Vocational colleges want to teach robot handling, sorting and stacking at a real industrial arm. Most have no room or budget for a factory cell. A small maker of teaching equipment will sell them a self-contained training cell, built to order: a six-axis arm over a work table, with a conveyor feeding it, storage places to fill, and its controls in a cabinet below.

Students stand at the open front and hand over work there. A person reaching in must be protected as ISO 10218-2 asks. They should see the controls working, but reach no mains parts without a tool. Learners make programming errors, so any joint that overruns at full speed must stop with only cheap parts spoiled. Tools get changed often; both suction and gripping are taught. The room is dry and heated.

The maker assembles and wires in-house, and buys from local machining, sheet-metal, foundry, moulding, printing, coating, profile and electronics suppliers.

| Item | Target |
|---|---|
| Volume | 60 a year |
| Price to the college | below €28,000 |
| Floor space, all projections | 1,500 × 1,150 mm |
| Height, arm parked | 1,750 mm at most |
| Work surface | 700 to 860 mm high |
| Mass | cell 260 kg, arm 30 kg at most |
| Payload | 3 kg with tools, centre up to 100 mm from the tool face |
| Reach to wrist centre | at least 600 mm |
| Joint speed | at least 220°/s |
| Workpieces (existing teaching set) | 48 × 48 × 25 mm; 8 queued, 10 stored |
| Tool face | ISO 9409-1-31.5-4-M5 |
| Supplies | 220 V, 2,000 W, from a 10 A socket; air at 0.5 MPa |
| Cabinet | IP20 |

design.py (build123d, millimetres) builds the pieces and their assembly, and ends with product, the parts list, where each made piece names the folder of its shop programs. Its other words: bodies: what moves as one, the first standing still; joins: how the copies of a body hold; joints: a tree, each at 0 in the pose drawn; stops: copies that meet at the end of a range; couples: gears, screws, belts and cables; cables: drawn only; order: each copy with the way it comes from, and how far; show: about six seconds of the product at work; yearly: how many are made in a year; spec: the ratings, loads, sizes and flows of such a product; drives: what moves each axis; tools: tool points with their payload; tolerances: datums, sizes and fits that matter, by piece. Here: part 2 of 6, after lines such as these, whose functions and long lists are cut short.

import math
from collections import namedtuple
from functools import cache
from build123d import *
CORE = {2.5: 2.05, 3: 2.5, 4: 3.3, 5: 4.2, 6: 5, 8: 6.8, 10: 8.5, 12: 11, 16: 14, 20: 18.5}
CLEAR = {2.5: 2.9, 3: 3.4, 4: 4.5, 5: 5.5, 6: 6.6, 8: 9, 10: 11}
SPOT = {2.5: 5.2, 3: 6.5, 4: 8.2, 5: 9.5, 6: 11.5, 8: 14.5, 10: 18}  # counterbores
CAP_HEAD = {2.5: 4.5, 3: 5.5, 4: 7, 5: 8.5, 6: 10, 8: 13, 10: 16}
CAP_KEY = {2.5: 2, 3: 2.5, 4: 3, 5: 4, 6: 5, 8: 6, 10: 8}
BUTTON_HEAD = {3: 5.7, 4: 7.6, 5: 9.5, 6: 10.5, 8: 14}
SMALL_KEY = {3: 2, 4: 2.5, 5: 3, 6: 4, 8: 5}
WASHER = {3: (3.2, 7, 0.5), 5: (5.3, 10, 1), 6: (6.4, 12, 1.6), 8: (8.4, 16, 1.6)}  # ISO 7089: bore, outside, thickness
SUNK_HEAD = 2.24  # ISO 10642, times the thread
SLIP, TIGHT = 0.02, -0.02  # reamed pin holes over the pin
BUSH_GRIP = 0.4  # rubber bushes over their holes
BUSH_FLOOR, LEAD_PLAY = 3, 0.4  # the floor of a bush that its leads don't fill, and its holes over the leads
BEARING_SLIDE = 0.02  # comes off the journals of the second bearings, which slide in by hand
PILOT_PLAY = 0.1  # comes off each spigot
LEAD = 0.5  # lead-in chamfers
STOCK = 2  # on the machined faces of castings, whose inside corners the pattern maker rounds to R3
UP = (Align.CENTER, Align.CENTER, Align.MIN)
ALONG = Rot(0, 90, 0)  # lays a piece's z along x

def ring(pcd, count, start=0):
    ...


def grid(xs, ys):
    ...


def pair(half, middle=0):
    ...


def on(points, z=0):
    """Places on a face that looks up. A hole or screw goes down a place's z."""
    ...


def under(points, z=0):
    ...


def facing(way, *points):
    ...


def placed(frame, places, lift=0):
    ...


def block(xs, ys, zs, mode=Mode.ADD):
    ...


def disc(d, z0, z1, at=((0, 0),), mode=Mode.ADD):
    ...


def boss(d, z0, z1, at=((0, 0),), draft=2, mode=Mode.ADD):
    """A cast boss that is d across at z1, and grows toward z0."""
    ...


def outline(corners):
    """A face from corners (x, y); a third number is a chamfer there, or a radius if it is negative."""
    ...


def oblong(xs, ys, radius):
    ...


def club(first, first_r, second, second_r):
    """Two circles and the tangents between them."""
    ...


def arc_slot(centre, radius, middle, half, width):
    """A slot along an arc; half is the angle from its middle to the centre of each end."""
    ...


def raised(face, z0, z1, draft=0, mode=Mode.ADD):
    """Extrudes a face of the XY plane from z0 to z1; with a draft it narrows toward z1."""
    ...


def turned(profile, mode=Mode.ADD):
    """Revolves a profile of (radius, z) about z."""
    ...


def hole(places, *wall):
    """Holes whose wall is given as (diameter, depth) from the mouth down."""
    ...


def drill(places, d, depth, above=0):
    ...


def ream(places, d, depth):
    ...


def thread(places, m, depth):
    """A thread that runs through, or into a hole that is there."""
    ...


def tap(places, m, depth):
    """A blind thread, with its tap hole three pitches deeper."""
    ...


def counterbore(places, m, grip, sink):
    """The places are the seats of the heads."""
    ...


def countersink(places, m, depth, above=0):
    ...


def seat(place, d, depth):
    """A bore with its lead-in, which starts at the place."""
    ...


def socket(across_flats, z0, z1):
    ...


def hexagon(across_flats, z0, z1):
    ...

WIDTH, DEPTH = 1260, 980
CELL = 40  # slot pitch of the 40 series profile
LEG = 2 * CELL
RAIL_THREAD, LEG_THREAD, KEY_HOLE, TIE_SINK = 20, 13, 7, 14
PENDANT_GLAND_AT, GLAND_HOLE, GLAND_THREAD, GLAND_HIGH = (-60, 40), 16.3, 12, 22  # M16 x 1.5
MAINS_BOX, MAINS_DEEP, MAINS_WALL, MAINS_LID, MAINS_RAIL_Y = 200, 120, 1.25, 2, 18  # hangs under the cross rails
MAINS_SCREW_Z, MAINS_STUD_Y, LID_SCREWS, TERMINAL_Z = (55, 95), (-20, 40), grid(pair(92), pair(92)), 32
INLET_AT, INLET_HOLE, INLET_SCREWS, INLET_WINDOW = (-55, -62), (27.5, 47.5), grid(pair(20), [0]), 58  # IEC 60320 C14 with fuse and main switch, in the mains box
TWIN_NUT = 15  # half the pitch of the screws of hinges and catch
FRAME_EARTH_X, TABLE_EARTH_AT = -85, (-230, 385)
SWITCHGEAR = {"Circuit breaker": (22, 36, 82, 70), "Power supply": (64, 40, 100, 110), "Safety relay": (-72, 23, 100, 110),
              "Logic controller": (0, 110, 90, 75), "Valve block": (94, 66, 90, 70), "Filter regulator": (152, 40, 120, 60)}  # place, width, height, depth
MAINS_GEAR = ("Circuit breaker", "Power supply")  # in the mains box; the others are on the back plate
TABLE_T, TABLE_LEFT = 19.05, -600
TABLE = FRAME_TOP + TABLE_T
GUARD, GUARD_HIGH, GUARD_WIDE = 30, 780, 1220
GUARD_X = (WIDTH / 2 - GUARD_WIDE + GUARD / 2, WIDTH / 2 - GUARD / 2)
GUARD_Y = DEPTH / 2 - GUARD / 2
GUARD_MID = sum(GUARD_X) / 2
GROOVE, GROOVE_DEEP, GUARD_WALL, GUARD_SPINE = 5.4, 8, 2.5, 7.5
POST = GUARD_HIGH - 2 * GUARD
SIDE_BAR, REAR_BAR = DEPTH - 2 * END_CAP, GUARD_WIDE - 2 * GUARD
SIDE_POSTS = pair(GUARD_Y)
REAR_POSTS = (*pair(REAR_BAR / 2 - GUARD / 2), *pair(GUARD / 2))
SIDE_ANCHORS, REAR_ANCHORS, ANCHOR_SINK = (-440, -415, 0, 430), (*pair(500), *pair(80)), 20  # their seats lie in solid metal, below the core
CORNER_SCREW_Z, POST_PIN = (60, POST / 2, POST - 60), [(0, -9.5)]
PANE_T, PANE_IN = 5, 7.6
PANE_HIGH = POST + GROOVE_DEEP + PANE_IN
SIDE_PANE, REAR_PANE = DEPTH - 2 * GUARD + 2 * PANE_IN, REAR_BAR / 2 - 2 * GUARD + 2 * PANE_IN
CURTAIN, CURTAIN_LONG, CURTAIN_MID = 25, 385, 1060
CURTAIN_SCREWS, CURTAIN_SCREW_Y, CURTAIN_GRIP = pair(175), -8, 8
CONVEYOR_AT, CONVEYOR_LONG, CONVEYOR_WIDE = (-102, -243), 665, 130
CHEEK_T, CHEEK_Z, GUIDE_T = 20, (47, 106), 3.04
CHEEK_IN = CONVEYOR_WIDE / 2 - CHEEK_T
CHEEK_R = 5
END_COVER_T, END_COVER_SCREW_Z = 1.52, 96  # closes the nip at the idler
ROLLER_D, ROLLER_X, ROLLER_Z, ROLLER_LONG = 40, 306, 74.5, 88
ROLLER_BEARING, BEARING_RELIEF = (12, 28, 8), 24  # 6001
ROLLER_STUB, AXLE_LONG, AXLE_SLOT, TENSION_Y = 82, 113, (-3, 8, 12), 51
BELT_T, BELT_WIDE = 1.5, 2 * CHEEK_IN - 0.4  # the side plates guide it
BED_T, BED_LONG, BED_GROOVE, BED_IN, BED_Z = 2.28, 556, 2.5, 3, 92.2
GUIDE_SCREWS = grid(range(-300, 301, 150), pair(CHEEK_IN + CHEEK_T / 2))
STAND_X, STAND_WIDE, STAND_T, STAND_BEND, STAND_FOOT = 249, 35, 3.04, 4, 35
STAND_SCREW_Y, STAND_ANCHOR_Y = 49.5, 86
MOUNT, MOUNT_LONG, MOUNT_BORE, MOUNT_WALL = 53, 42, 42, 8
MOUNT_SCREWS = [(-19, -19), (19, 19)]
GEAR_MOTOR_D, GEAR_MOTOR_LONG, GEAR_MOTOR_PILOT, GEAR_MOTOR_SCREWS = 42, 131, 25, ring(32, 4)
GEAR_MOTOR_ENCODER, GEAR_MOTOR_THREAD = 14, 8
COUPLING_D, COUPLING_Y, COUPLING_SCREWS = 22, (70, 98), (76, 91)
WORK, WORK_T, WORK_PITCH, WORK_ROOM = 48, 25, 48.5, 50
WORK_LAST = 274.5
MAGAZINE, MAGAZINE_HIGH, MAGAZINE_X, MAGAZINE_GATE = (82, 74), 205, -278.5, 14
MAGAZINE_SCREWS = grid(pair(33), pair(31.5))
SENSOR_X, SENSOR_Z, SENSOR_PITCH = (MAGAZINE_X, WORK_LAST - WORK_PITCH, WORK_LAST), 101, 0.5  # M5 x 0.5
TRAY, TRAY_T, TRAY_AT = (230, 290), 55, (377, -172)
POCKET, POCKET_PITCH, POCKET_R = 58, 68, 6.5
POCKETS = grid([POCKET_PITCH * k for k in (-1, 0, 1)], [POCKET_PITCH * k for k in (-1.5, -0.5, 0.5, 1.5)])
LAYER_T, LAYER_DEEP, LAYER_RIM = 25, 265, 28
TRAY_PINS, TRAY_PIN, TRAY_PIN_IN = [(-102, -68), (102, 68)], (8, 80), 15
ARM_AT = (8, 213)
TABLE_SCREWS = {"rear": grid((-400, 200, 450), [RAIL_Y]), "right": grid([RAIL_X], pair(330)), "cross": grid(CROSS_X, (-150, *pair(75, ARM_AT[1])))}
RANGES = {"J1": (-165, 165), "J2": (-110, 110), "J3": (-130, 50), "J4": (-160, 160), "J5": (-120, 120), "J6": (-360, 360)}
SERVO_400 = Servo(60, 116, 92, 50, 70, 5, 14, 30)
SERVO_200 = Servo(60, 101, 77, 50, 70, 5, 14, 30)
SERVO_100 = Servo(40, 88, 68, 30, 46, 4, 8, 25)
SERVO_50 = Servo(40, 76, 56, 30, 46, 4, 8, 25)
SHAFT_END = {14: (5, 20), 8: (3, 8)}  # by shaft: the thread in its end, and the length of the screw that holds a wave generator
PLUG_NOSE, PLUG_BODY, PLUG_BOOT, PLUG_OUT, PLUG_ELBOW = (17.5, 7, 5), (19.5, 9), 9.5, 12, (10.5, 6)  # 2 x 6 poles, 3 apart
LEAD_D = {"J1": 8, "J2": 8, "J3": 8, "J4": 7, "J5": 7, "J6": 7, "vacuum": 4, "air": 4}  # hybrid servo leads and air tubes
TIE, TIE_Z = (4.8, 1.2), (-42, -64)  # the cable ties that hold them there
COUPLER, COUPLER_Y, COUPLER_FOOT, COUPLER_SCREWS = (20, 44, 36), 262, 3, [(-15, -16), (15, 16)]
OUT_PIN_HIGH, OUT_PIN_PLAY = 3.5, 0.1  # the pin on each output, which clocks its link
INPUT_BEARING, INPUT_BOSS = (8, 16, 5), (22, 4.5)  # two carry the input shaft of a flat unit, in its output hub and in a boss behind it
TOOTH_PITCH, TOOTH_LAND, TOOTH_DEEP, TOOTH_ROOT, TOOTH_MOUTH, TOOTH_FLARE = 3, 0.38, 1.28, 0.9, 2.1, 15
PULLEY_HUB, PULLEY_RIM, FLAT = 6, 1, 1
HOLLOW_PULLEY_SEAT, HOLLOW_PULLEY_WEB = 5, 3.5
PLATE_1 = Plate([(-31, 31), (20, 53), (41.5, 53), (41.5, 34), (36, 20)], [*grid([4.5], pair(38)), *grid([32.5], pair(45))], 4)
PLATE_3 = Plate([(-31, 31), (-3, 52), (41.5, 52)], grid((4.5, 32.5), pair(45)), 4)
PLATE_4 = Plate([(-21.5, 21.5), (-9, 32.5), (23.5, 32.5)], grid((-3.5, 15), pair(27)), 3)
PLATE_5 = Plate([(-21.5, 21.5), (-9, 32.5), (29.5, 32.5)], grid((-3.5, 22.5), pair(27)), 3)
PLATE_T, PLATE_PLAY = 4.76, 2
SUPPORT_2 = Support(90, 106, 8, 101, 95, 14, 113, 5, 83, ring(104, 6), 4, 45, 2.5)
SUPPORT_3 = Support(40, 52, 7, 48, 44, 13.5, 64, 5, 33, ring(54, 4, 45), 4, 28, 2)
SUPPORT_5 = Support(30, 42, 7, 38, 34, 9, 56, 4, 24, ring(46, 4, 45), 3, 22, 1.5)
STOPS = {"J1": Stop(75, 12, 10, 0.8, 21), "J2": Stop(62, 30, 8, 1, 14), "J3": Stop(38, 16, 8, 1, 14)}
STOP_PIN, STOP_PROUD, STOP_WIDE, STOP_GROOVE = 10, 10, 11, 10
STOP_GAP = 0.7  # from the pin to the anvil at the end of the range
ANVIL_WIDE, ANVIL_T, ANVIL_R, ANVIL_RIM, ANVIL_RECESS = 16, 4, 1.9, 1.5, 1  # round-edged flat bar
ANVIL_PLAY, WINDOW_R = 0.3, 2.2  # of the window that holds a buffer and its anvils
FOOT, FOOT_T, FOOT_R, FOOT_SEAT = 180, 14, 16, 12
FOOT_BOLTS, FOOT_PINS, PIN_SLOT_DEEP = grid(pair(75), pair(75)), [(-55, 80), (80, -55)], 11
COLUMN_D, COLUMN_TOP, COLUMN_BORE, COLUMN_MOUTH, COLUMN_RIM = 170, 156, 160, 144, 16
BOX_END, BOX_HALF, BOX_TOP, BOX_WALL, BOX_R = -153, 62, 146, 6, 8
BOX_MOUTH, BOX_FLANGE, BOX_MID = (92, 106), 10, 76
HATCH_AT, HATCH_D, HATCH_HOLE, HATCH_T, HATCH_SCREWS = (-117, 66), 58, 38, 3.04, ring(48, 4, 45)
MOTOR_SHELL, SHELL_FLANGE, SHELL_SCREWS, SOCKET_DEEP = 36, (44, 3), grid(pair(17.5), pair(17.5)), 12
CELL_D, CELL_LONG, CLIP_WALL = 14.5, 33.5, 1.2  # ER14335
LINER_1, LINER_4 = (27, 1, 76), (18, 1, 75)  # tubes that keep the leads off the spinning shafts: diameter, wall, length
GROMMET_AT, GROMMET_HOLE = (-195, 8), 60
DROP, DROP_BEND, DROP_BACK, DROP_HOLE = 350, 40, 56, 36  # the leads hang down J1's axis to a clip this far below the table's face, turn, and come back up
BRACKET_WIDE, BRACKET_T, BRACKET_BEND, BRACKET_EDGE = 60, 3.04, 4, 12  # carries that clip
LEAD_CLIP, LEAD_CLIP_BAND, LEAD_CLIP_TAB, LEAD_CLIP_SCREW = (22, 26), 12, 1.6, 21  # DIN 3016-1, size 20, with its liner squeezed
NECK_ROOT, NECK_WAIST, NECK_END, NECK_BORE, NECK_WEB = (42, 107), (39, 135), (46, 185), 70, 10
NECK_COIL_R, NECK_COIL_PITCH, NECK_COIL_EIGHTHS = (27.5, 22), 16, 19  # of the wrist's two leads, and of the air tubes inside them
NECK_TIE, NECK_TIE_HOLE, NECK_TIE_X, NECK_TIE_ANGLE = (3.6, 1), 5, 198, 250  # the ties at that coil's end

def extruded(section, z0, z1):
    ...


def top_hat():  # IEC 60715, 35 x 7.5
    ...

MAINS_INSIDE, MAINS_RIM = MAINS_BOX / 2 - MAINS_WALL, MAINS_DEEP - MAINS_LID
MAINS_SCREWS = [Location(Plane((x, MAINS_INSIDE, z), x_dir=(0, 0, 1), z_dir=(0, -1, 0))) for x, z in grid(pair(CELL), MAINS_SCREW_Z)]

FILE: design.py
MAINS_GLANDS = facing((0, -1, 0), *((SWITCHGEAR[name][0] + 8, -MAINS_BOX / 2, MAINS_WALL + TERMINAL_Z) for name in MAINS_GEAR))
MAINS_STUDS = [Location(Plane((-MAINS_INSIDE, MAINS_STUD_Y[0], 60), x_dir=(0, -1, 0), z_dir=(1, 0, 0))), Location(Plane((-MAINS_BOX / 2, MAINS_STUD_Y[1], 45), x_dir=(0, 1, 0), z_dir=(-1, 0, 0)))]


def make_mains_box():
    """Open toward +z, with its y up."""
    with BuildPart() as box:
        raised(oblong(pair(MAINS_BOX / 2), pair(MAINS_BOX / 2), 3), 0, MAINS_RIM)
        raised(oblong(pair(MAINS_INSIDE), pair(MAINS_INSIDE), 3 - MAINS_WALL), MAINS_WALL, MAINS_RIM, mode=Mode.SUBTRACT)
        for x, y in LID_SCREWS:
            block(pair(7, x), pair(7, y), (MAINS_RIM - 6, MAINS_RIM))
        thread(on(LID_SCREWS, MAINS_RIM), 4, 6)
        extrude(top_hat().moved(Pos(0, MAINS_RAIL_Y, MAINS_WALL)), MAINS_INSIDE - 10, dir=(1, 0, 0))
        raised(oblong(pair(INLET_HOLE[0] / 2, INLET_AT[0]), pair(INLET_HOLE[1] / 2, INLET_AT[1]), 2), 0, MAINS_WALL, mode=Mode.SUBTRACT)
        drill(placed(Pos(*INLET_AT), under(INLET_SCREWS)), CLEAR[3], MAINS_WALL)
        for places, d in ((MAINS_SCREWS, CLEAR[8]), (MAINS_GLANDS, GLAND_HOLE), (MAINS_STUDS, CLEAR[5])):
            drill(places, d, MAINS_WALL)
    return box.part


def make_mains_lid():
    with BuildPart() as lid:
        raised(oblong(pair(MAINS_BOX / 2), pair(MAINS_BOX / 2), 3), MAINS_RIM, MAINS_DEEP)
        drill(on(LID_SCREWS, MAINS_DEEP), CLEAR[4], MAINS_LID)
    return lid.part


def switchgear(name):
    """A unit whose foot clips over the mounting rail's edges."""
    _, wide, high, deep = SWITCHGEAR[name]
    with BuildPart() as unit:
        block(pair(wide / 2), pair(high / 2), (3, deep - 15))
        block(pair(wide / 2), pair(22), (deep - 15, deep))
        block(pair(wide / 2), pair(17.5), (6.5, 7.5), Mode.SUBTRACT)
        block(pair(wide / 2), pair(16), (3, 6.5), Mode.SUBTRACT)
    return unit.part


GUARD_ANCHORS = [(x, y) for x in GUARD_X for y in SIDE_ANCHORS] + [(GUARD_MID + x, GUARD_Y) for x in REAR_ANCHORS]
STAND_ANCHORS = grid(pair(STAND_X, CONVEYOR_AT[0]), pair(STAND_ANCHOR_Y, CONVEYOR_AT[1]))


def table_threads():
    """The table's threaded holes by size."""
    return {6: GUARD_ANCHORS + STAND_ANCHORS, 10: [(ARM_AT[0] + x, ARM_AT[1] + y) for x, y in FOOT_BOLTS]}


ARM_GROMMET = (ARM_AT[0] + GROMMET_AT[0], ARM_AT[1] + GROMMET_AT[1])
BELT_GROMMET = (CONVEYOR_AT[0] + 255, CONVEYOR_AT[1] + 260)
CURTAIN_HOLES = [(GUARD_X[0] + 32, 55 - DEPTH / 2), (GUARD_X[1] - 50, 95 - DEPTH / 2)]
SMALL_GROMMET_HOLE, CURTAIN_HOLE = 28, 12
DROP_HOLES = grid([ARM_AT[0]], (ARM_AT[1], *pair(DROP_BACK, ARM_AT[1])))  # under the base


def make_table():
    with BuildPart() as plate:
        raised(oblong((TABLE_LEFT, WIDTH / 2), pair(DEPTH / 2), 3), 0, TABLE_T)
        disc(GROMMET_HOLE, 0, TABLE_T, [ARM_GROMMET], Mode.SUBTRACT)
        disc(SMALL_GROMMET_HOLE, 0, TABLE_T, [BELT_GROMMET], Mode.SUBTRACT)
        disc(DROP_HOLE, 0, TABLE_T, DROP_HOLES, Mode.SUBTRACT)
        drill(on(CURTAIN_HOLES, TABLE_T), CURTAIN_HOLE, TABLE_T)
        countersink(on(sum(TABLE_SCREWS.values(), []), TABLE_T), 8, TABLE_T)
        for m, points in table_threads().items():
            thread(on(points, TABLE_T), m, TABLE_T)
        tap(under([TABLE_EARTH_AT]), 5, 10)
        ream(placed(Pos(*ARM_AT), on(FOOT_PINS, TABLE_T)), 6 + TIGHT, TABLE_T)
        ream(placed(Pos(*TRAY_AT), on(TRAY_PINS, TABLE_T)), TRAY_PIN[0] + TIGHT, TABLE_T)
    return plate.part


def grommet(d, long=TABLE_T, leads=()):
    """leads: the place and diameter of each, where a floor closes the bore round them."""
    with BuildPart() as bush:
        turned([(d / 2 - 3, -long), ((d + BUSH_GRIP) / 2, -long, 1), ((d + BUSH_GRIP) / 2, 0), (d / 2 + 3, 0), (d / 2 + 3, 2, 1), (d / 2 - 3, 2, 1)])
        if leads:
            disc(d - 4, -long, BUSH_FLOOR - long)
            for at, lead in leads:
                disc(lead + LEAD_PLAY, -long, BUSH_FLOOR - long, [at], Mode.SUBTRACT)
    return bush.part


# ================================================================ guard
def guard_section():
    """30 x 30 with closed faces, and a groove for the pane on +y."""
    half, inner = GUARD / 2, GUARD / 2 - GUARD_WALL
    corners = [(-half, -half, -1.5), (half, -half, -1.5), (half, half, -1.5), (GROOVE / 2, half), (GROOVE / 2, half - GROOVE_DEEP), (-GROOVE / 2, half - GROOVE_DEEP), (-GROOVE / 2, half), (-half, half, -1.5)]
    voids = [[(s * GUARD_SPINE, -inner), (s * inner, -inner), (s * inner, inner), (s * GUARD_SPINE, inner)] for s in (-1, 1)]
    return corners, voids, [(0, 0)], CORE[6]


def guard_bar(length, posts, anchors=()):
    with BuildPart() as bar:
        extruded(guard_section(), -length / 2, length / 2)
        countersink(facing((0, -1, 0), *((0, -GUARD / 2, z) for z in posts)), 8 if anchors else 6, GUARD)
        if anchors:
            counterbore(facing((0, 1, 0), *((0, GUARD / 2 - ANCHOR_SINK, z) for z in anchors)), 6, GUARD - ANCHOR_SINK, ANCHOR_SINK)
    return bar.part


def make_side_top_bar():
    return guard_bar(SIDE_BAR, SIDE_POSTS)


def make_side_sill():
    return guard_bar(SIDE_BAR, SIDE_POSTS, SIDE_ANCHORS)


def make_rear_top_bar():
    return guard_bar(REAR_BAR, REAR_POSTS)


def make_rear_sill():
    return guard_bar(REAR_BAR, REAR_POSTS, REAR_ANCHORS)


def make_guard_post(curtain=0, corner=None):
    """curtain: the side, along x, that carries a light curtain. corner: the wall that it ends, where two walls are screwed together."""
    with BuildPart() as post:
        extruded(guard_section(), 0, POST)
        thread(on([(0, 0)], POST), 6, RAIL_THREAD + 4)
        tap(under([(0, 0)]), 8, RAIL_THREAD + 3)
        if corner == "side":
            drill(facing((1, 0, 0), *((GUARD / 2, 0, z) for z in CORNER_SCREW_Z)), CLEAR[6], GUARD)
        if corner == "rear":
            tap(facing((0, -1, 0), *((0, -GUARD / 2, z) for z in CORNER_SCREW_Z)), 6, 12)
        if curtain:
            places = facing((curtain, 0, 0), *((curtain * GUARD / 2, CURTAIN_SCREW_Y, CURTAIN_MID - TABLE - GUARD + z) for z in CURTAIN_SCREWS))
            drill(places, CLEAR[4], GUARD_WALL)
            thread(places, 4, GUARD / 2 + GUARD_SPINE)
            ream(under(POST_PIN), 5 + TIGHT, 11)  # its pin stands in the sill's groove, and keeps the curtain from turning
    return post.part


def make_side_corner_post():
    return make_guard_post(corner="side")


def make_rear_corner_post():
    return make_guard_post(corner="rear")


def make_left_front_post():
    return make_guard_post(1)


def make_right_front_post():
    return make_guard_post(-1)


def pane(wide):
    with BuildPart() as sheet:
        raised(oblong(pair(wide / 2), pair(PANE_HIGH / 2), 2), 0, PANE_T)
    return sheet.part


def make_side_pane():
    return pane(SIDE_PANE)


def make_rear_pane():
    return pane(REAR_PANE)


def make_light_curtain():
    """Stands on the post's face with its lenses toward +x, about the post's middle."""
    front = -GUARD / 2
    with BuildPart() as bar:
        raised(oblong((0, CURTAIN), (front, front + CURTAIN), 2), *pair(CURTAIN_LONG / 2))
        block((CURTAIN - 0.6, CURTAIN), pair(6, front + CURTAIN / 2), pair(CURTAIN_LONG / 2 - 30), Mode.SUBTRACT)
        counterbore(facing((1, 0, 0), *((CURTAIN_GRIP, CURTAIN_SCREW_Y, z) for z in CURTAIN_SCREWS)), 4, CURTAIN_GRIP, CURTAIN)
    return bar.part


# ================================================================ conveyor and tray
def axle_slot():
    return club((AXLE_SLOT[0] - ROLLER_X, ROLLER_Z), ROLLER_BEARING[0] / 2 + 0.1, (AXLE_SLOT[1] - ROLLER_X, ROLLER_Z), ROLLER_BEARING[0] / 2 + 0.1)


def bed_groove():
    return club((-BED_LONG / 2, BED_Z + BED_GROOVE / 2), BED_GROOVE / 2, (BED_LONG / 2, BED_Z + BED_GROOVE / 2), BED_GROOVE / 2)


def side_plate(side):
    """side: -1 in front, 1 at the rear."""
    inner, outer, inward = side * CHEEK_IN, side * CONVEYOR_WIDE / 2, (0, -side, 0)
    face = Plane.XZ.offset(-inner)
    with BuildPart() as plate:
        block(pair(CONVEYOR_LONG / 2), (inner, outer), CHEEK_Z)
        fillet(plate.edges().filter_by(Axis.Y).group_by(Axis.Z)[0], CHEEK_R)
        mouth = facing(inward, (ROLLER_X, inner, ROLLER_Z))
        seat(*mouth, *ROLLER_BEARING[1:])
        drill(mouth, BEARING_RELIEF, CHEEK_T if side > 0 else ROLLER_BEARING[2] + 1)
        extrude(face * axle_slot(), AXLE_SLOT[2], dir=(0, side, 0), mode=Mode.SUBTRACT)
        extrude(face * bed_groove(), BED_IN, dir=(0, side, 0), mode=Mode.SUBTRACT)
        drill(facing((-1, 0, 0), (-CONVEYOR_LONG / 2, side * TENSION_Y, ROLLER_Z)), CLEAR[5], CONVEYOR_LONG / 2 - ROLLER_X - 4)
        tap(on([(x, y) for x, y in GUIDE_SCREWS if y * side > 0], CHEEK_Z[1]), 3, 9)
        tap(under(grid(pair(STAND_X), [side * STAND_SCREW_Y]), CHEEK_Z[0]), 4, 11)
        tap(facing((-1, 0, 0), (-CONVEYOR_LONG / 2, (inner + outer) / 2, END_COVER_SCREW_Z)), 4, 10)
        if side > 0:
            tap(facing((0, 1, 0), *((ROLLER_X + x, outer, ROLLER_Z - y) for x, y in MOUNT_SCREWS)), 5, 10)
            thread(facing((0, 1, 0), *((x, outer, SENSOR_Z) for x in SENSOR_X)), 5, CHEEK_T)
    return plate.part


def make_front_side_plate():
    return side_plate(-1)


def make_rear_side_plate():
    return side_plate(1)


def make_top_guide():
    """Leads the blocks along the belt; the end of its window is their stop."""
    with BuildPart() as plate:
        raised(oblong(pair(CONVEYOR_LONG / 2), pair(CONVEYOR_WIDE / 2), 2), 0, GUIDE_T)
        raised(oblong((MAGAZINE_X - WORK_ROOM / 2, WORK_LAST + WORK / 2 + 0.2), pair(WORK_ROOM / 2), 2), 0, GUIDE_T, mode=Mode.SUBTRACT)
        countersink(on(GUIDE_SCREWS, GUIDE_T), 3, GUIDE_T)
        drill(placed(Pos(MAGAZINE_X, 0), on(MAGAZINE_SCREWS, GUIDE_T)), CLEAR[3], GUIDE_T)
    return plate.part


END_COVER_SCREWS = grid(pair(CHEEK_IN + CHEEK_T / 2), [END_COVER_SCREW_Z])


def make_end_cover():
    with BuildPart() as cover:
        raised(oblong(pair(CONVEYOR_WIDE / 2), (CHEEK_Z[0] + CHEEK_R, CHEEK_Z[1] + GUIDE_T), 2), 0, END_COVER_T)
        drill(on(END_COVER_SCREWS, END_COVER_T), CLEAR[4], END_COVER_T)
        drill(on(grid(pair(TENSION_Y), [ROLLER_Z]), END_COVER_T), CLEAR[5], END_COVER_T)
    return cover.part


def make_slider_bed():
    with BuildPart() as bed:
        raised(oblong(pair(BED_LONG / 2), pair(CHEEK_IN + BED_IN - 0.3), 2), 0, BED_T)
    return bed.part


def make_conveyor_stand():
    leg, toe, top, outer = CONVEYOR_WIDE / 2, CONVEYOR_WIDE / 2 + STAND_FOOT, CHEEK_Z[0], STAND_BEND + STAND_T
    above = [(leg, top, -outer), (leg, STAND_T, -STAND_BEND), (toe, STAND_T)]
    below = [(toe, 0), (leg - STAND_T, 0, -outer), (leg - STAND_T, top - STAND_T, -STAND_BEND)]
    with BuildPart() as stand:
        extrude(Plane.YZ * outline(above + below + [(-c[0], *c[1:]) for c in (above + below)[::-1]]), STAND_WIDE / 2, both=True)
        drill(on(grid([0], pair(STAND_SCREW_Y)), top), CLEAR[4], STAND_T)
        drill(on(grid([0], pair(STAND_ANCHOR_Y)), STAND_T), CLEAR[6], STAND_T)
    return stand.part


JOURNAL, SHOULDER, ROLLER_END = ROLLER_BEARING[0] / 2, 8, ROLLER_LONG / 2
DRIVE_ROLLER = [(0, -CHEEK_IN - ROLLER_BEARING[2]), (JOURNAL, -CHEEK_IN - ROLLER_BEARING[2], LEAD), (JOURNAL, -CHEEK_IN), (SHOULDER, -CHEEK_IN), (SHOULDER, -ROLLER_END), (ROLLER_D / 2, -ROLLER_END, LEAD),
                (ROLLER_D / 2, ROLLER_END, LEAD), (SHOULDER, ROLLER_END), (SHOULDER, CHEEK_IN), (JOURNAL, CHEEK_IN), (JOURNAL, ROLLER_STUB, LEAD), (0, ROLLER_STUB)]
IDLER_SEAT = ROLLER_END - ROLLER_BEARING[2]
IDLER = [(BEARING_RELIEF / 2, -IDLER_SEAT), (ROLLER_BEARING[1] / 2, -IDLER_SEAT), (ROLLER_BEARING[1] / 2, -ROLLER_END, LEAD), (ROLLER_D / 2, -ROLLER_END, LEAD),
         (ROLLER_D / 2, ROLLER_END, LEAD), (ROLLER_BEARING[1] / 2, ROLLER_END, LEAD), (ROLLER_BEARING[1] / 2, IDLER_SEAT), (BEARING_RELIEF / 2, IDLER_SEAT)]
AXLE = [(0, -AXLE_LONG / 2), (JOURNAL, -AXLE_LONG / 2, LEAD), (JOURNAL, -IDLER_SEAT), (SHOULDER, -IDLER_SEAT), (SHOULDER, IDLER_SEAT), (JOURNAL, IDLER_SEAT), (JOURNAL, AXLE_LONG / 2, LEAD), (0, AXLE_LONG / 2)]


def make_drive_roller():
    with BuildPart() as roller:
        turned(DRIVE_ROLLER)
        block((JOURNAL - FLAT, JOURNAL), pair(JOURNAL), (COUPLING_Y[0], ROLLER_STUB), Mode.SUBTRACT)
    return roller.part


def make_idler_roller():
    with BuildPart() as roller:
        turned(IDLER)
    return roller.part


def make_idler_axle():
    with BuildPart() as axle:
        turned(AXLE)
        thread(facing((-1, 0, 0), *((-JOURNAL, 0, z) for z in pair(TENSION_Y))), 5, 2 * JOURNAL)
    return axle.part


def make_conveyor_belt():
    with BuildPart() as belt:
        with BuildSketch():
            SlotCenterToCenter(2 * ROLLER_X, ROLLER_D + 2 * BELT_T)
            SlotCenterToCenter(2 * ROLLER_X, ROLLER_D, mode=Mode.SUBTRACT)
        extrude(amount=BELT_WIDE / 2, both=True)
    return belt.part


def make_motor_mount():
    """Stands on the side plate, and carries the gear motor on top."""
    with BuildPart() as mount:
        raised(oblong(pair(MOUNT / 2), pair(MOUNT / 2), 4), 0, MOUNT_LONG)
        disc(MOUNT_BORE, 0, MOUNT_LONG - MOUNT_WALL, mode=Mode.SUBTRACT)
        disc(GEAR_MOTOR_PILOT + 0.1, 0, MOUNT_LONG, mode=Mode.SUBTRACT)
        drill(on(GEAR_MOTOR_SCREWS, MOUNT_LONG), CLEAR[4], MOUNT_WALL)
        drill(on(MOUNT_SCREWS, MOUNT_LONG), CLEAR[5], MOUNT_LONG)
        drill(facing((1, 0, 0), (MOUNT / 2, 0, COUPLING_SCREWS[1] - CONVEYOR_WIDE / 2)), 7, 8)  # for the coupling's set screw
    return mount.part


def make_gear_motor():
    can = GEAR_MOTOR_ENCODER - GEAR_MOTOR_LONG
    with BuildPart() as motor:
        turned([(4.1, -20), (4.1, 2.5), (GEAR_MOTOR_PILOT / 2, 2.5), (GEAR_MOTOR_PILOT / 2, 0), (GEAR_MOTOR_D / 2, 0, LEAD), (GEAR_MOTOR_D / 2, -50), (20.5, -50), (20.5, can, -2), (16, can), (16, -GEAR_MOTOR_LONG, 1),
                (0, -GEAR_MOTOR_LONG), (0, -30), (10.2, -30), (10.2, -20)])
        thread(on(GEAR_MOTOR_SCREWS), 4, GEAR_MOTOR_THREAD)
    return motor.part


def make_gear_motor_shaft():
    with BuildPart() as shaft:
        turned([(0, -29.9), (10, -29.9), (10, -20.1), (4, -20.1), (4, 22, LEAD), (0, 22)])
        block((3, 4), pair(4), (6, 22), Mode.SUBTRACT)
    return shaft.part


COUPLING_THREADS = facing((1, 0, 0), *((COUPLING_D / 2, 0, z) for z in COUPLING_SCREWS))


def make_coupling():
    low, high = COUPLING_Y
    with BuildPart() as coupling:
        turned([(JOURNAL, low), (COUPLING_D / 2, low, LEAD), (COUPLING_D / 2, high, LEAD), (4, high), (4, ROLLER_STUB + 1), (JOURNAL, ROLLER_STUB + 1)])
        thread(COUPLING_THREADS, 5, COUPLING_D / 2)
    return coupling.part


def make_sensor():
    with BuildPart() as sensor:
        disc(5, -CHEEK_T + 1, 16)
        hexagon(7, 0, 3)
    return sensor.part


def make_magazine():
    """The belt draws the lowest block out through the gate, which holds back the next."""
    with BuildPart() as tube:
        raised(oblong(pair(MAGAZINE[0] / 2), pair(MAGAZINE[1] / 2), 5), 0, MAGAZINE_HIGH)
        raised(oblong(pair(WORK_ROOM / 2), pair(WORK_ROOM / 2), 2), 0, MAGAZINE_HIGH, mode=Mode.SUBTRACT)
        chamfer(tube.faces().sort_by(Axis.Z)[-1].edges(), 1.5)
        block((0, MAGAZINE[0]), pair(WORK_ROOM / 2), (0, MAGAZINE_GATE), Mode.SUBTRACT)
        drill(under(MAGAZINE_SCREWS), 2.3, 13)
    return tube.part


def make_block():
    with BuildPart() as work:
        raised(oblong(pair(WORK / 2), pair(WORK / 2), 3), 0, WORK_T)
    return work.part


def pocket_outline(x, y):
    return oblong(pair(POCKET / 2, x), pair(POCKET / 2, y), POCKET_R)


def make_tray():
    with BuildPart() as tray:
        raised(oblong(pair(TRAY[0] / 2), pair(TRAY[1] / 2), 3), 0, TRAY_T)
        extrude([pocket_outline(x, y).moved(Pos(0, 0, TRAY_T)) for x, y in POCKETS], -WORK_T, mode=Mode.SUBTRACT)
        drill(under(TRAY_PINS), TRAY_PIN[0] + 0.3, TRAY_PIN_IN + 3)
    return tray.part


def make_tray_layer():
    xs, ys = pair(TRAY[0] / 2), (-TRAY[1] / 2, LAYER_DEEP - TRAY[1] / 2)
    with BuildPart() as layer:
        raised(oblong(xs, ys, 3), 0, LAYER_T)
        raised(oblong(pair(xs[1] - LAYER_RIM), (ys[0] + LAYER_RIM, ys[1] - LAYER_RIM), 15), 0, LAYER_T, mode=Mode.SUBTRACT)
        drill(on(TRAY_PINS, LAYER_T), TRAY_PIN[0] + 0.3, LAYER_T)
    return layer.part


# ================================================================ standard parts
@cache
def screw(standard):
    """A screw by its name, such as ISO4762 M4x12; it bears on z = 0."""
    kind, size = standard.split()
    m, long = map(float, size.lstrip("M").split("x"))
    shank = [(0, -long), (m / 2, -long, 0.12 * m)]
    with BuildPart() as body:
        if kind == "ISO4762":
            turned([*shank, (m / 2, 0), (CAP_HEAD[m] / 2, 0), (CAP_HEAD[m] / 2, m, 0.08 * m), (0, m)])
            socket(CAP_KEY[m], 0.45 * m, m)
        elif kind == "ISO7380":
            turned([*shank, (m / 2, 0), (BUTTON_HEAD[m] / 2, 0), (BUTTON_HEAD[m] / 2, 0.1 * m), (0.72 * m, 0.38 * m), (0.42 * m, 0.55 * m), (0, 0.55 * m)])
            socket(SMALL_KEY[m], 0.2 * m, m)
        elif kind == "ISO10642":
            turned([*shank, (m / 2, (1 - SUNK_HEAD) * m / 2), (SUNK_HEAD * m / 2, 0), (0, 0)])
            socket(SMALL_KEY[m], -0.4 * m, 0)
        elif kind == "ISO4026":
            turned([*shank, (m / 2, 0), (0, 0)])
            socket(m / 2, -0.4 * m, 0)
        else:  # tapping screw
            turned([(0, -long), (0.3, -long), (m / 2, 0.8 * m - long), (m / 2, 0), (0.95 * m, 0), (0.95 * m, 0.83 * m, 1), (0, 0.83 * m)])
    return body.part


def washer(bore, outside, thick):
    with BuildPart() as body:
        disc(outside, 0, thick)
        Hole(bore / 2)
    return body.part


def dowel(d, long):
    with BuildPart() as pin:
        turned([(0, 0), (d / 2, 0, d / 10), (d / 2, long, d / 10), (0, long)])
    return pin.part


def standoff(m, long):
    """Its stud points down."""
    with BuildPart() as post:
        hexagon(CAP_HEAD[m], 0, long)
        disc(m, -2 * m, 0)
        thread(on([(0, 0)], long), m, min(long - 1, 2.5 * m))
    return post.part


def bearing_ring(bore, outer, wide, inner):
    race, land = (bore / 2 + share * (outer - bore) / 2 for share in (0.32, 0.72))
    with BuildPart() as body:
        if inner:
            turned([(bore / 2, 0, 0.3), (race, 0), (race, wide), (bore / 2, wide, 0.3)])
        else:
            turned([(race + 0.05, 0.4), (land, 0.4), (land, 0), (outer / 2, 0, 0.3), (outer / 2, wide, 0.3), (land, wide), (land, wide - 0.4), (race + 0.05, wide - 0.4)])
    return body.part


def ball_track(support):
    """The radius of the balls' circle, and their diameter."""
    return (support.outer + support.bore) / 4, (support.outer - support.bore) / 4


def thin_ring(support, inner):
    pitch, ball = ball_track(support)
    radii = (support.bore / 2, pitch - 0.3 * ball) if inner else (pitch + 0.3 * ball, support.outer / 2)
    with BuildPart() as race:
        with BuildSketch(Plane.XZ) as section:
            with Locations((sum(radii) / 2, support.wide / 2)):
                Rectangle(radii[1] - radii[0], support.wide)
            chamfer(section.vertices(), 0.04 * support.wide)
            with Locations((pitch, support.wide / 2)):
                Circle(0.52 * ball, mode=Mode.SUBTRACT)
        revolve(section.sketch, Axis.Z)
    return race.part

def caged_balls(support):
    pitch, ball = ball_track(support)
    with BuildPart() as cage:
        with BuildSketch(Plane.XZ) as section:
            with Locations((pitch, support.wide / 2 + 0.2 * ball)):
                Rectangle(0.35 * ball, 0.8 * ball)
        revolve(section.sketch, Axis.Z)
        with Locations((0, 0, support.wide / 2)), PolarLocations(pitch, support.balls):
            Sphere(ball / 2)
    return cage.part


def lug_tip(m):
    return WASHER[m][1] / 2 + 12


def earth_lug(m):
    """Its barrel lies along x."""
    _, outside, thick = WASHER[m]
    with BuildPart() as lug:
        add(washer(*WASHER[m]))
        block((outside / 2 - 1, lug_tip(m)), pair(2), (0, thick))
        block((lug_tip(m) - 8, lug_tip(m)), pair(2), (0, 4))
    return lug.part


CELL_Z = CLIP_WALL + CELL_D / 2


def make_encoder_cell():
    with BuildPart() as cell:
        turned([(0, -CELL_LONG / 2), (CELL_D / 2, -CELL_LONG / 2, LEAD), (CELL_D / 2, CELL_LONG / 2, LEAD), (0, CELL_LONG / 2)])
    return cell.part


def make_cell_clip():
    """Stands on its adhesive foot, and grips the cell along x."""
    with BuildPart() as clip:
        block(pair(8), pair(CELL_D / 2 + CLIP_WALL), (0, CLIP_WALL + 0.5))
        with Locations(Pos(0, 0, CELL_Z) * ALONG):
            Cylinder(CELL_D / 2 + CLIP_WALL, 16)
            Cylinder(CELL_D / 2 - 0.02, 16, mode=Mode.SUBTRACT)
        block(pair(8), pair(CELL_D), (CELL_Z + 4, 2 * CELL_Z), Mode.SUBTRACT)
    return clip.part


def wave_washer(support):
    return washer(support.shoulder, support.outer - 0.4, support.wave)


FITTING_HIGH, BARB_OUT, BARB_IN = 16.7, 9, 12


def make_tool_fitting():
    with BuildPart() as fitting:
        turned([(0, -4), (2.5, -4, LEAD), (2.5, 0), (4.9, 0), (4.9, 14.5, 0.6), (3, 14.5), (3, 15.6), (4, 15.6), (4, FITTING_HIGH), (0, FITTING_HIGH)])
        hexagon(10, 0, 4)
        drill(on([(0, 0)], FITTING_HIGH), 4.2, 15)
        Hole(1.25)
    return fitting.part


def make_forearm_fitting():
    """Reaches through the wall, with a barb inside; outside, a union nut clamps the hose."""
    with BuildPart() as fitting:
        turned([(0, -BARB_IN), (1.4, -BARB_IN), (1.8, 3 - BARB_IN), (1.5, 3 - BARB_IN), (1.5, -5), (2.5, -5), (2.5, 3.5), (3.5, 3.5, 0.3), (3.5, BARB_OUT, 0.8), (0, BARB_OUT)])
        hexagon(7, 0, 3)
        Hole(1)
    return fitting.part


def make_bulkhead():
    """A push-in union through a wall."""
    with BuildPart() as union:
        disc(12, -18, 0)
        hexagon(14, 0, 6)
        disc(11, 6, 22)
        Hole(2)
    return union.part


def make_motor_socket():
    wide, thick = SHELL_FLANGE
    with BuildPart() as body:
        disc(MOTOR_SHELL, -SOCKET_DEEP, 16)
        raised(oblong(pair(wide / 2), pair(wide / 2), 4), 0, thick)
        drill(on(SHELL_SCREWS, thick), CLEAR[3], thick)
    return body.part


def make_encoder_socket():
    with BuildPart() as body:
        disc(12, -SOCKET_DEEP, 12)
        hexagon(14, 0, 3)
    return body.part


def angle_plug(shell, mouth, end, boot):
    """Its ring screws over a socket that ends at mouth; its cable leaves toward -y."""
    r, top = shell / 2, end[2] + boot / 2 + 2
    with BuildPart() as body:
        turned([(r, 6), (r + 2.5, 6, LEAD), (r + 2.5, mouth + 4, LEAD), (r + 1, mouth + 4), (r + 1, top, -boot / 4), (0, top), (0, mouth), (r, mouth)])
        with Locations(*facing((0, -1, 0), (0, 0, end[2]))):
            Cylinder(boot / 2, -end[1], align=UP)
    return body.part


def plug_nose(play=0):
    """One cut corner keys it."""
    x, y = PLUG_NOSE[0] / 2 + play, PLUG_NOSE[1] / 2 + play
    return outline([(-x, -y), (x, -y), (x, y, 1.2), (-x, y)])


def servo_plug(angled):
    with BuildPart() as body:
        raised(plug_nose(), 0, -PLUG_NOSE[2])
        raised(oblong(pair(PLUG_BODY[0] / 2), pair(PLUG_BODY[1] / 2), 2), 0, PLUG_OUT if angled else PLUG_OUT - 4)
        with Locations(*facing((0, 1, 0), (0, 0, PLUG_ELBOW[1])) if angled else [Location()]):
            Cylinder(PLUG_BOOT / 2, PLUG_ELBOW[0] if angled else PLUG_OUT, align=UP)
    return body.part


def make_cable_tie():
    """Drawn tight round the J2 motor, the leads on its top and its own lead below."""
    half, lead = SERVO_400.frame / 2, LEAD_D["J3"]
    corners = [(2, -half - lead), (0.7 * half, -half), (half, -0.7 * half), (half, 0.7 * half), (0.7 * half, half), (18.5, half + 3.5), (12.5, half + 7), (5, half + lead)]
    inside = outline(corners + [(-x, y) for x, y in corners[::-1]])
    with BuildPart() as strap:
        raised(Face(inside.outer_wire().offset_2d(TIE[1])), *pair(TIE[0] / 2))
        block((half, half + 6), pair(4), pair(4))
        raised(inside, *pair(TIE[0] / 2), mode=Mode.SUBTRACT)
    return strap.part


def make_harness_coupler():
    """The leads plug in along y."""
    wide, long, high = COUPLER
    with BuildPart() as body:
        block(pair(wide / 2), pair(long / 2), (0, high))
        block(pair(wide / 2), pair(0.4), (high - 1, high), Mode.SUBTRACT)
        raised(oblong(pair(wide / 2 + 9.5), pair(long / 2), 3), 0, COUPLER_FOOT)
        drill(on(COUPLER_SCREWS, COUPLER_FOOT), CLEAR[3], COUPLER_FOOT)
    return body.part


BRACKET_FOOT, BRACKET_LEG = CELL - LEAD_CLIP[1] / 2, DROP - TABLE_T - LEG  # from its corner to the screws


def make_lead_bracket():
    """Its foot lies under a cross rail on z = 0, and its leg carries the clip on x = 0."""
    toe, low = BRACKET_FOOT + BRACKET_EDGE, -BRACKET_LEG - BRACKET_EDGE
    side = [(0, 0, -BRACKET_BEND - BRACKET_T), (toe, 0), (toe, -BRACKET_T), (BRACKET_T, -BRACKET_T, -BRACKET_BEND), (BRACKET_T, low), (0, low)]
    with BuildPart() as bracket:
        extrude(Plane.XZ * outline(side), BRACKET_WIDE / 2, both=True)
        drill(on(grid([BRACKET_FOOT], pair(TWIN_NUT))), CLEAR[5], BRACKET_T)
        drill(facing((-1, 0, 0), (0, -LEAD_CLIP_SCREW, -BRACKET_LEG)), CLEAR[5], BRACKET_T)
    return bracket.part


def make_lead_clip():
    """Its tabs lie on z = 0 round the screw; the leads run along y."""
    bore, outside = LEAD_CLIP
    with BuildPart() as clip:
        raised(oblong((-LEAD_CLIP_SCREW, LEAD_CLIP_BAND / 2), pair(LEAD_CLIP_BAND / 2), 2), 0, LEAD_CLIP_TAB)
        with Locations(*facing((0, 1, 0), (-LEAD_CLIP_SCREW, 0, outside / 2))):
            Cylinder(outside / 2, LEAD_CLIP_BAND + 3)
            Cylinder(bore / 2, LEAD_CLIP_BAND + 3, mode=Mode.SUBTRACT)
        drill(on([(0, 0)], LEAD_CLIP_TAB), WASHER[5][0], LEAD_CLIP_TAB)
    return clip.part


def make_neck_tie():
    """Its foot goes up into the neck's wall from the bore on z = 0; the lead runs along y."""
    lead, middle = LEAD_D["J5"], NECK_COIL_R[0] - NECK_BORE / 2
    with BuildPart() as tie:
        block(pair(3.5), pair(3.5), (middle + lead / 2 + 0.3, 0))
        with Locations(*facing((1, 0, 0), (0, 0, -NECK_BORE / 2))):
            Cylinder(NECK_BORE / 2, 10, mode=Mode.INTERSECT)
        turned([(0, -1), (NECK_TIE_HOLE / 2 + 0.02, -1), (NECK_TIE_HOLE / 2 + 0.02, 4.5, 1), (0, 4.5)])
        with Locations(*facing((0, 1, 0), (0, 0, middle))):
            Cylinder(lead / 2 + NECK_TIE[1], NECK_TIE[0])
            Cylinder(lead / 2, NECK_TIE[0], mode=Mode.SUBTRACT)
    return tie.part


def stop_buffer(stop):
    with BuildPart() as tube:
        Cylinder(stop.tube / 2, stop.long)
        Hole(stop.tube / 2 - stop.wall)
    return tube.part


def make_j1_buffer():
    return stop_buffer(STOPS["J1"])


def make_j2_buffer():
    return stop_buffer(STOPS["J2"])


def make_j3_buffer():
    return stop_buffer(STOPS["J3"])


def anvil_high(stop):
    return stop.tube + 2 * ANVIL_RIM


def over_anvils(stop):
    return stop.long + 2 * (ANVIL_T - ANVIL_RECESS)


def anvil(stop):
    """The pin strikes it on z = 0; its recess centres the buffer."""
    with BuildPart() as bar:
        extrude(Plane.XZ * oblong(pair(ANVIL_WIDE / 2), (0, ANVIL_T), ANVIL_R), anvil_high(stop) / 2, both=True)
        disc(stop.tube + PILOT_PLAY, ANVIL_T - ANVIL_RECESS, ANVIL_T, mode=Mode.SUBTRACT)
    return bar.part


def make_turntable_anvil():
    return anvil(STOPS["J1"])


def make_arm_anvil():
    return anvil(STOPS["J2"])


# ================================================================ motors, reducers and belts
def motor_holes(servo):
    return ring(servo.pcd, 4, 45 if servo.square else 0)


def rotor_profile(servo, gap=0):
    r, neck = 0.28 * servo.frame + gap, servo.shaft / 2 + gap / 3
    return [(0, -0.5 * servo.length - gap), (r, -0.5 * servo.length - gap), (r, gap - 12), (neck, gap - 12), (neck, servo.shaft_long, LEAD), (0, servo.shaft_long)]


def outlet_place(outlet):
    return Location(Plane(outlet.point, x_dir=outlet.along, z_dir=outlet.way))


def servo_case(servo, outlet):
    """Stator and brake behind a flange with a pilot, then the encoder's cap."""
    half, cap, mouth = servo.frame / 2, 0.45 * servo.frame - 1, outlet_place(outlet)
    pad = mouth * oblong(pair(PLUG_BODY[0] / 2 + 1.5), pair(PLUG_BODY[1] / 2 + 1.5), 2)
    with BuildPart() as case:
        if servo.square:
            raised(outline([(x, y, 0.08 * half) for x, y in ((-half, -half), (half, -half), (half, half), (-half, half))]), 0, -10)
            raised(outline([(x, y, 0.3 * half) for x, y in ((-half, -half), (half, -half), (half, half), (-half, half))]), -10, -servo.square)
        else:
            disc(servo.frame, 0, -0.7 * servo.length)
        turned([(0, 2.5), (servo.pilot / 2, 2.5, LEAD), (servo.pilot / 2, 0), (cap, 0), (cap, -servo.length, 2), (0, -servo.length)])
        extrude(pad, -7)
        extrude(pad, 1, mode=Mode.SUBTRACT)
        extrude(mouth * plug_nose(0.05), -PLUG_NOSE[2], mode=Mode.SUBTRACT)
        turned(rotor_profile(servo, 0.3), Mode.SUBTRACT)
        thread(on(motor_holes(servo)), servo.m, 9.5)
    return case.part


def shaft_thread(servo):
    m, _ = SHAFT_END[servo.shaft]
    return on([(0, 0)], servo.shaft_long), m, 2.5 * m


def servo_rotor(servo):
    with BuildPart() as rotor:
        turned(rotor_profile(servo))
        block((servo.shaft / 2 - FLAT, servo.shaft), pair(servo.shaft), (5, servo.shaft_long), Mode.SUBTRACT)
        thread(*shaft_thread(servo))
    return rotor.part


def flexspline_profile(gear, bore, gap=0):
    """The output flange with the ridge of its crossed rollers, and the thin cup below it."""
    r, low, ridge = gear.out / 2 + gap, gear.body_z[0] + 2 - gap, (gear.body_z[1] - gear.hub) / 2
    edge = [(r, 0, LEAD), (r, ridge + 1.5), (r + 1.5, ridge), (r, ridge - 1.5), (r, -gear.hub - gap), (gear.cup / 2 + gap, -gear.hub - gap), (gear.cup / 2 + gap, low)]
    inside = [(0, low), (0, 0)] if gap else [(gear.cup / 2 - 0.6, low), (gear.cup / 2 - 0.6, -gear.hub), (bore / 2, -gear.hub), (bore / 2, 0)]
    return edge + inside


def input_bearings(gear):
    """The lower faces of the two bearings of an input shaft."""
    return gear.body_z[0] - INPUT_BOSS[1] + 1, -gear.hub


def reducer_housing(gear, shaft, bearing=False):
    with BuildPart() as case:
        turned([(0, gear.body_z[0]), (gear.body / 2, gear.body_z[0], LEAD), (gear.body / 2, gear.body_z[1], LEAD), (0, gear.body_z[1])])
        if gear.flange > gear.body:
            disc(gear.flange, *gear.flange_z)
        turned(flexspline_profile(gear, 0, 0.2), Mode.SUBTRACT)
        if bearing:
            disc(INPUT_BOSS[0], gear.body_z[0] - INPUT_BOSS[1], gear.body_z[0])
            disc(INPUT_BEARING[1], input_bearings(gear)[0], 0, mode=Mode.SUBTRACT)
        disc(shaft + (5 if bearing else 0.2), gear.body_z[0] - INPUT_BOSS[1], 0, mode=Mode.SUBTRACT)
        if gear.flange > gear.body:
            drill(on(gear.holes, gear.flange_z[1]), CLEAR[gear.m], gear.flange_z[1] - gear.flange_z[0])
        else:
            counterbore(on(gear.holes, gear.flange_z[1]), gear.m, gear.flange_z[1] - gear.flange_z[0], 5)
    return case.part


def out_pin(gear, side=1):
    """Midway between two output screws; side is -1 as seen from behind."""
    spot = Vector(*gear.out_holes[0]).rotate(Axis.Z, 180 / len(gear.out_holes))
    return [(spot.X, side * spot.Y)]


def reducer_output(gear, bore=0, bearing=False):
    with BuildPart() as output:
        turned(flexspline_profile(gear, bore))
        thread(on(gear.out_holes), gear.out_m, gear.thread)
        disc(gear.pin, 0, OUT_PIN_HIGH, out_pin(gear))
        chamfer(output.faces().sort_by(Axis.Z)[-1].edges(), 0.3)
        if bearing:
            _, outer, wide = INPUT_BEARING
            hole(under([(0, 0)], -gear.hub), (outer, 0), (outer, wide), (outer - 3, wide), (outer - 3, wide + 0.5))
    return output.part


def wave_cam(gear):
    low = gear.body_z[0] + 2
    disc(gear.cup - 1.4, low, min(low + 0.2 * gear.cup, -gear.hub - 0.5))


def hollow_input(gear, hollow):
    with BuildPart() as shaft:
        wave_cam(gear)
        disc(hollow.tube, hollow.end_z, -1)
        disc(hollow.end, hollow.end_z, gear.body_z[0] - 0.3)
        Hole(hollow.bore / 2)
        thread(under(hollow.holes, hollow.end_z), 3, 5.5)
    return shaft.part


def shaft_input(gear, belt, belt_z):
    end, top = belt_z - pulley_half(belt), INPUT_BEARING[2] - gear.hub
    with BuildPart() as shaft:
        wave_cam(gear)
        turned([(0, end), (4, end, LEAD), (4, top, LEAD), (0, top)])
        block((4 - FLAT, 4), pair(4), (end, gear.body_z[0] - INPUT_BOSS[1] - 1), Mode.SUBTRACT)
    return shaft.part


def hub_input(gear, servo, motor_z):
    """A wave generator whose bore has the flat of the motor's shaft; a screw draws it onto the shaft's end."""
    with BuildPart() as hub:
        wave_cam(gear)
        disc(servo.shaft + 6, gear.body_z[0] + 1, -gear.hub - 1)
        with BuildSketch(Plane.XY.offset(motor_z + servo.shaft_long)) as bore:
            Circle((servo.shaft + SLIP) / 2)
            with Locations((servo.shaft - FLAT + SLIP / 2, 0)):
                Rectangle(servo.shaft, servo.shaft, mode=Mode.SUBTRACT)
        extrude(bore.sketch, -servo.shaft_long, mode=Mode.SUBTRACT)
        Hole(CLEAR[SHAFT_END[servo.shaft][0]] / 2)
    return hub.part


def cap_bore(servo):
    """The bore in a cup unit's output, for the screw in the motor's shaft."""
    return SPOT[SHAFT_END[servo.shaft][0]]


def sealing_cap(servo):
    """A rubber cup whose wall the bore squeezes by a sixth."""
    wall = 1.5
    r = cap_bore(servo) / 2 + wall / 6
    with BuildPart() as cap:
        turned([(0, -wall), (r - wall, -wall), (r - wall, -4), (r, -4, LEAD), (r, 0), (0, 0)])
    return cap.part


def tip_radius(belt):
    return belt.teeth * TOOTH_PITCH / (2 * math.pi) - TOOTH_LAND


def toothed_outline(belt):
    """HTD 3M, with a groove on +x."""
    tip, r, flare = tip_radius(belt), TOOTH_ROOT, math.radians(TOOTH_FLARE)
    centre, step = tip - TOOTH_DEEP + r, 360 / belt.teeth
    root, mouth = (centre - r * math.sin(flare), r * math.cos(flare)), (math.sqrt(tip**2 - TOOTH_MOUTH**2 / 4), TOOTH_MOUTH / 2)
    low_root, low_mouth = (root[0], -root[1]), (mouth[0], -mouth[1])
    groove = [Edge.make_line(low_mouth, low_root), Edge.make_three_point_arc(low_root, (centre - r, 0), root), Edge.make_line(root, mouth),
              Edge.make_three_point_arc(mouth, Vector(tip, 0).rotate(Axis.Z, step / 2), Vector(low_mouth).rotate(Axis.Z, step))]
    return Face(Wire([edge.rotate(Axis.Z, step * k) for k in range(belt.teeth) for edge in groove]))


def pulley_half(belt):
    return belt.wide / 2 + 0.5 + PULLEY_RIM


def set_screw_place(belt, bore, hub):
    """In the hub, or sunk below the teeth of a pulley that has none."""
    return facing((1, 0, 0), (bore / 2 + 5, 0, (pulley_half(belt) + PULLEY_HUB / 2) * hub))


def flanged_teeth(belt):
    face = pulley_half(belt) - PULLEY_RIM
    raised(toothed_outline(belt), -face, face)
    for side in (-1, 1):
        disc(2 * tip_radius(belt) + 4, side * face, side * pulley_half(belt))


def pulley(belt, bore, hub=True):
    """About the belt's middle, with its hub up and a set screw on +x."""
    with BuildPart() as wheel:
        flanged_teeth(belt)
        if hub:
            disc(bore + 10, 0, pulley_half(belt) + PULLEY_HUB)
        Hole(bore / 2)
        hole(set_screw_place(belt, bore, hub), (4, -tip_radius(belt)), (4, 7))
    return wheel.part


def hollow_pulley(belt, hollow):
    """About the belt's middle. It sits over the end of a hollow input shaft, and its screws' heads lie inside it."""
    web = pulley_half(belt) - HOLLOW_PULLEY_SEAT
    with BuildPart() as wheel:
        flanged_teeth(belt)
        seat(Pos(0, 0, pulley_half(belt)), hollow.end, HOLLOW_PULLEY_SEAT)
        disc(hollow.end, -pulley_half(belt), web - HOLLOW_PULLEY_WEB, mode=Mode.SUBTRACT)
        Hole(hollow.bore / 2)
        drill(on(hollow.holes, web), CLEAR[3], HOLLOW_PULLEY_WEB)
    return wheel.part


def hollow_belt_z(belt, hollow):
    """The belt's middle, from the reducer's output face."""
    return hollow.end_z + HOLLOW_PULLEY_SEAT - pulley_half(belt)


def timing_belt(belt):
    """About the motor's pulley, with the reducer's on +x."""
    tip, arc = tip_radius(belt), belt.teeth * TOOTH_PITCH / 2
    radius = tip + TOOTH_LAND

    def place(s):
        lap, s = divmod(s + arc / 2, arc + belt.centres)
        here = Rot(0, 0, math.degrees(min(s, arc) / radius) - 90) * Pos(tip, max(s - arc, 0))
        return Pos(belt.centres / 2, 0) * Rot(0, 0, 180 * lap) * Pos(belt.centres / 2, 0) * here

    tooth = outline([(0.3, -0.8), (0.3, 0.8), (-0.6, 0.7), (-1.1, 0.3), (-1.1, -0.3), (-0.6, -0.7)])
    with BuildPart() as loop:
        with BuildSketch():
            add(club((0, 0), tip + 1.2, (belt.centres, 0), tip + 1.2))
            add(club((0, 0), tip, (belt.centres, 0), tip), mode=Mode.SUBTRACT)
            add([tooth.moved(place(TOOTH_PITCH * k)) for k in range(round(2 * (arc + belt.centres) / TOOTH_PITCH))])
        extrude(amount=belt.wide / 2, both=True)
    return loop.part


def plate_outline(plate):
    return outline([(x, -y, -4) for x, y in plate.corners] + [(x, y, -4) for x, y in plate.corners[::-1]])


def motor_plate(plate, servo):
    with BuildPart() as sheet:
        raised(plate_outline(plate), 0, PLATE_T)
        Hole(servo.pilot / 2 + 0.15)
        countersink(on(motor_holes(servo), PLATE_T), servo.m, PLATE_T)
        with BuildSketch():
            with Locations(*plate.slots):
                SlotCenterToCenter(2 * PLATE_PLAY, CLEAR[plate.m])
        extrude(amount=PLATE_T, mode=Mode.SUBTRACT)
    return sheet.part


def make_j1_motor_plate():
    return motor_plate(PLATE_1, SERVO_400)


def make_j3_motor_plate():
    return motor_plate(PLATE_3, SERVO_200)


def make_j4_motor_plate():
    return motor_plate(PLATE_4, SERVO_100)


def make_j5_motor_plate():
    return motor_plate(PLATE_5, SERVO_50)


def liner(size):
    d, wall, long = size
    with BuildPart() as tube:
        turned([(d / 2 - wall, 0), (d / 2, 0, 0.3), (d / 2, long), (d / 2 - wall, long)])
    return tube.part


def make_j1_liner():
    return liner(LINER_1)


def make_j4_liner():
    return liner(LINER_4)


def trunnion_profile(support):
    """Its flange bears on z = 0; the pilot's end is the shoulder for the bearing's inner ring."""
    end, pilot, journal = -support.reach - support.wide, (support.pilot - PILOT_PLAY) / 2, (support.bore - BEARING_SLIDE) / 2
    return [(support.inside / 2, end, LEAD), (journal, end, LEAD), (journal, -support.reach), (pilot, -support.reach, 0.3), (pilot, 0),
            (support.flange / 2, 0), (support.flange / 2, support.flange_t, LEAD), (support.inside / 2, support.flange_t, 1.5)]


def trunnion(support):
    with BuildPart() as hub:
        turned(trunnion_profile(support))
        drill(on(support.holes, support.flange_t), CLEAR[support.m], support.flange_t)
    return hub.part


def make_j2_trunnion():
    return trunnion(SUPPORT_2)


def make_j3_trunnion():
    return trunnion(SUPPORT_3)


def make_j5_trunnion():
    return trunnion(SUPPORT_5)


def bearing_seat(place, support, through):
    seat(place, support.outer, support.wide + support.wave)
    drill([place], support.shoulder, through)


def stop_arc(joint, zero):
    """The middle of the track of a stop pin that stands at the angle zero when the joint is at 0, and the angle from there to the anvil at each end."""
    low, high = RANGES[joint]
    return zero - (low + high) / 2, (high - low) / 2 + math.degrees(math.asin((STOP_PIN / 2 + STOP_GAP) / STOPS[joint].radius))


def stop_groove(joint, centre, zero):
    middle, half = stop_arc(joint, zero)
    return arc_slot(centre, STOPS[joint].radius, middle, math.ceil(half), STOP_WIDE)


def buffer_places(joint, centre, zero):
    """The middle of each buffer, which lies along y. J1 has one for both ends, on the chord between them."""
    stop, (middle, half) = STOPS[joint], stop_arc(joint, zero)
    reach = over_anvils(stop) / 2
    if joint == "J1":
        return [Pos(*centre) * Rot(0, 0, middle + 180) * Pos(math.sqrt(stop.radius**2 - reach**2), 0)]
    return [Pos(*centre) * Rot(0, 0, middle + side * half) * Pos(stop.radius, side * reach) for side in (-1, 1)]


def stop_windows(joint, centre, zero):
    """Wider than the groove, so that their ends bear the anvils. Where the pin comes from one side only, all the end play is on that side."""
    window = oblong(pair(ANVIL_WIDE / 2 + ANVIL_PLAY), pair(over_anvils(STOPS[joint]) / 2 + ANVIL_PLAY), WINDOW_R)
    shifts = [0] if joint == "J1" else pair(-ANVIL_PLAY)
    return [place * Pos(0, shift) * window for place, shift in zip(buffer_places(joint, centre, zero), shifts)]


def stop_track(joint, centre, zero, z):
    """Cuts the groove and its windows up from the face at z."""
    raised(stop_groove(joint, centre, zero), z, z + STOP_GROOVE, mode=Mode.SUBTRACT)
    for window in stop_windows(joint, centre, zero):
        raised(window, z, z + anvil_high(STOPS[joint]), mode=Mode.SUBTRACT)


# ================================================================ base
BASE_PARTING = FOOT_T / 2
REAR_FACE = Location(Plane((BOX_END, 0, BOX_MID), x_dir=(0, -1, 0), z_dir=(-1, 0, 0)))
HATCH_FACE = Location(Plane((HATCH_AT[0], -BOX_HALF, HATCH_AT[1]), x_dir=(1, 0, 0), z_dir=(0, -1, 0)))


@cache
def base_skin():
    lean = (BOX_TOP - BASE_PARTING) * math.tan(math.radians(1.2))
    with BuildPart() as skin:
        raised(outline([(BOX_END - STOCK - lean, -BOX_HALF - lean), (0, -BOX_HALF - lean), (0, BOX_HALF + lean), (BOX_END - STOCK - lean, BOX_HALF + lean)]), BASE_PARTING, BOX_TOP, 1.2)
        fillet(skin.edges().filter_by(Axis.X).group_by(Axis.Z)[-1], BOX_R)
        for end in (FOOT_T, -STOCK):
            raised(oblong(pair(FOOT / 2), pair(FOOT / 2), FOOT_R), BASE_PARTING, end, 3)
        raised(oblong((-96, 0), pair(42), 8), BASE_PARTING, -STOCK, 3)  # round the J1 motor's cap
        boss(COLUMN_D, BASE_PARTING, COLUMN_TOP + STOCK, draft=1.1)
    return skin.part


@cache
def base_room():
    inner = BOX_HALF - BOX_WALL
    with BuildPart() as room:
        turned([(0, -STOCK), (COLUMN_BORE / 2, -STOCK), (COLUMN_BORE / 2, COLUMN_TOP - COLUMN_RIM, -4), (COLUMN_MOUTH / 2 - STOCK, COLUMN_TOP - COLUMN_RIM), (COLUMN_MOUTH / 2 - STOCK, COLUMN_TOP + STOCK), (0, COLUMN_TOP + STOCK)])
        extrude(Plane.YZ.offset(BOX_END + BOX_FLANGE) * oblong(pair(inner), (BASE_PARTING + BOX_WALL, BOX_TOP - BOX_WALL - 0.5), 5), -BOX_END - BOX_FLANGE - 30)
        extrude(REAR_FACE * oblong(pair(BOX_MOUTH[0] / 2), pair(BOX_MOUTH[1] / 2), 8), BOX_FLANGE + 1, both=True)
        raised(oblong((-90, 0), pair(35), 6), -STOCK, 20)  # for the J1 motor
        raised(oblong((-91, 0), pair(31), 20), 100, BOX_TOP - 5)  # its pulley
        raised(oblong((-79.5, 0), pair(29), 20), 100, COLUMN_TOP - 9)  # and the pulley's hub
    return room.part
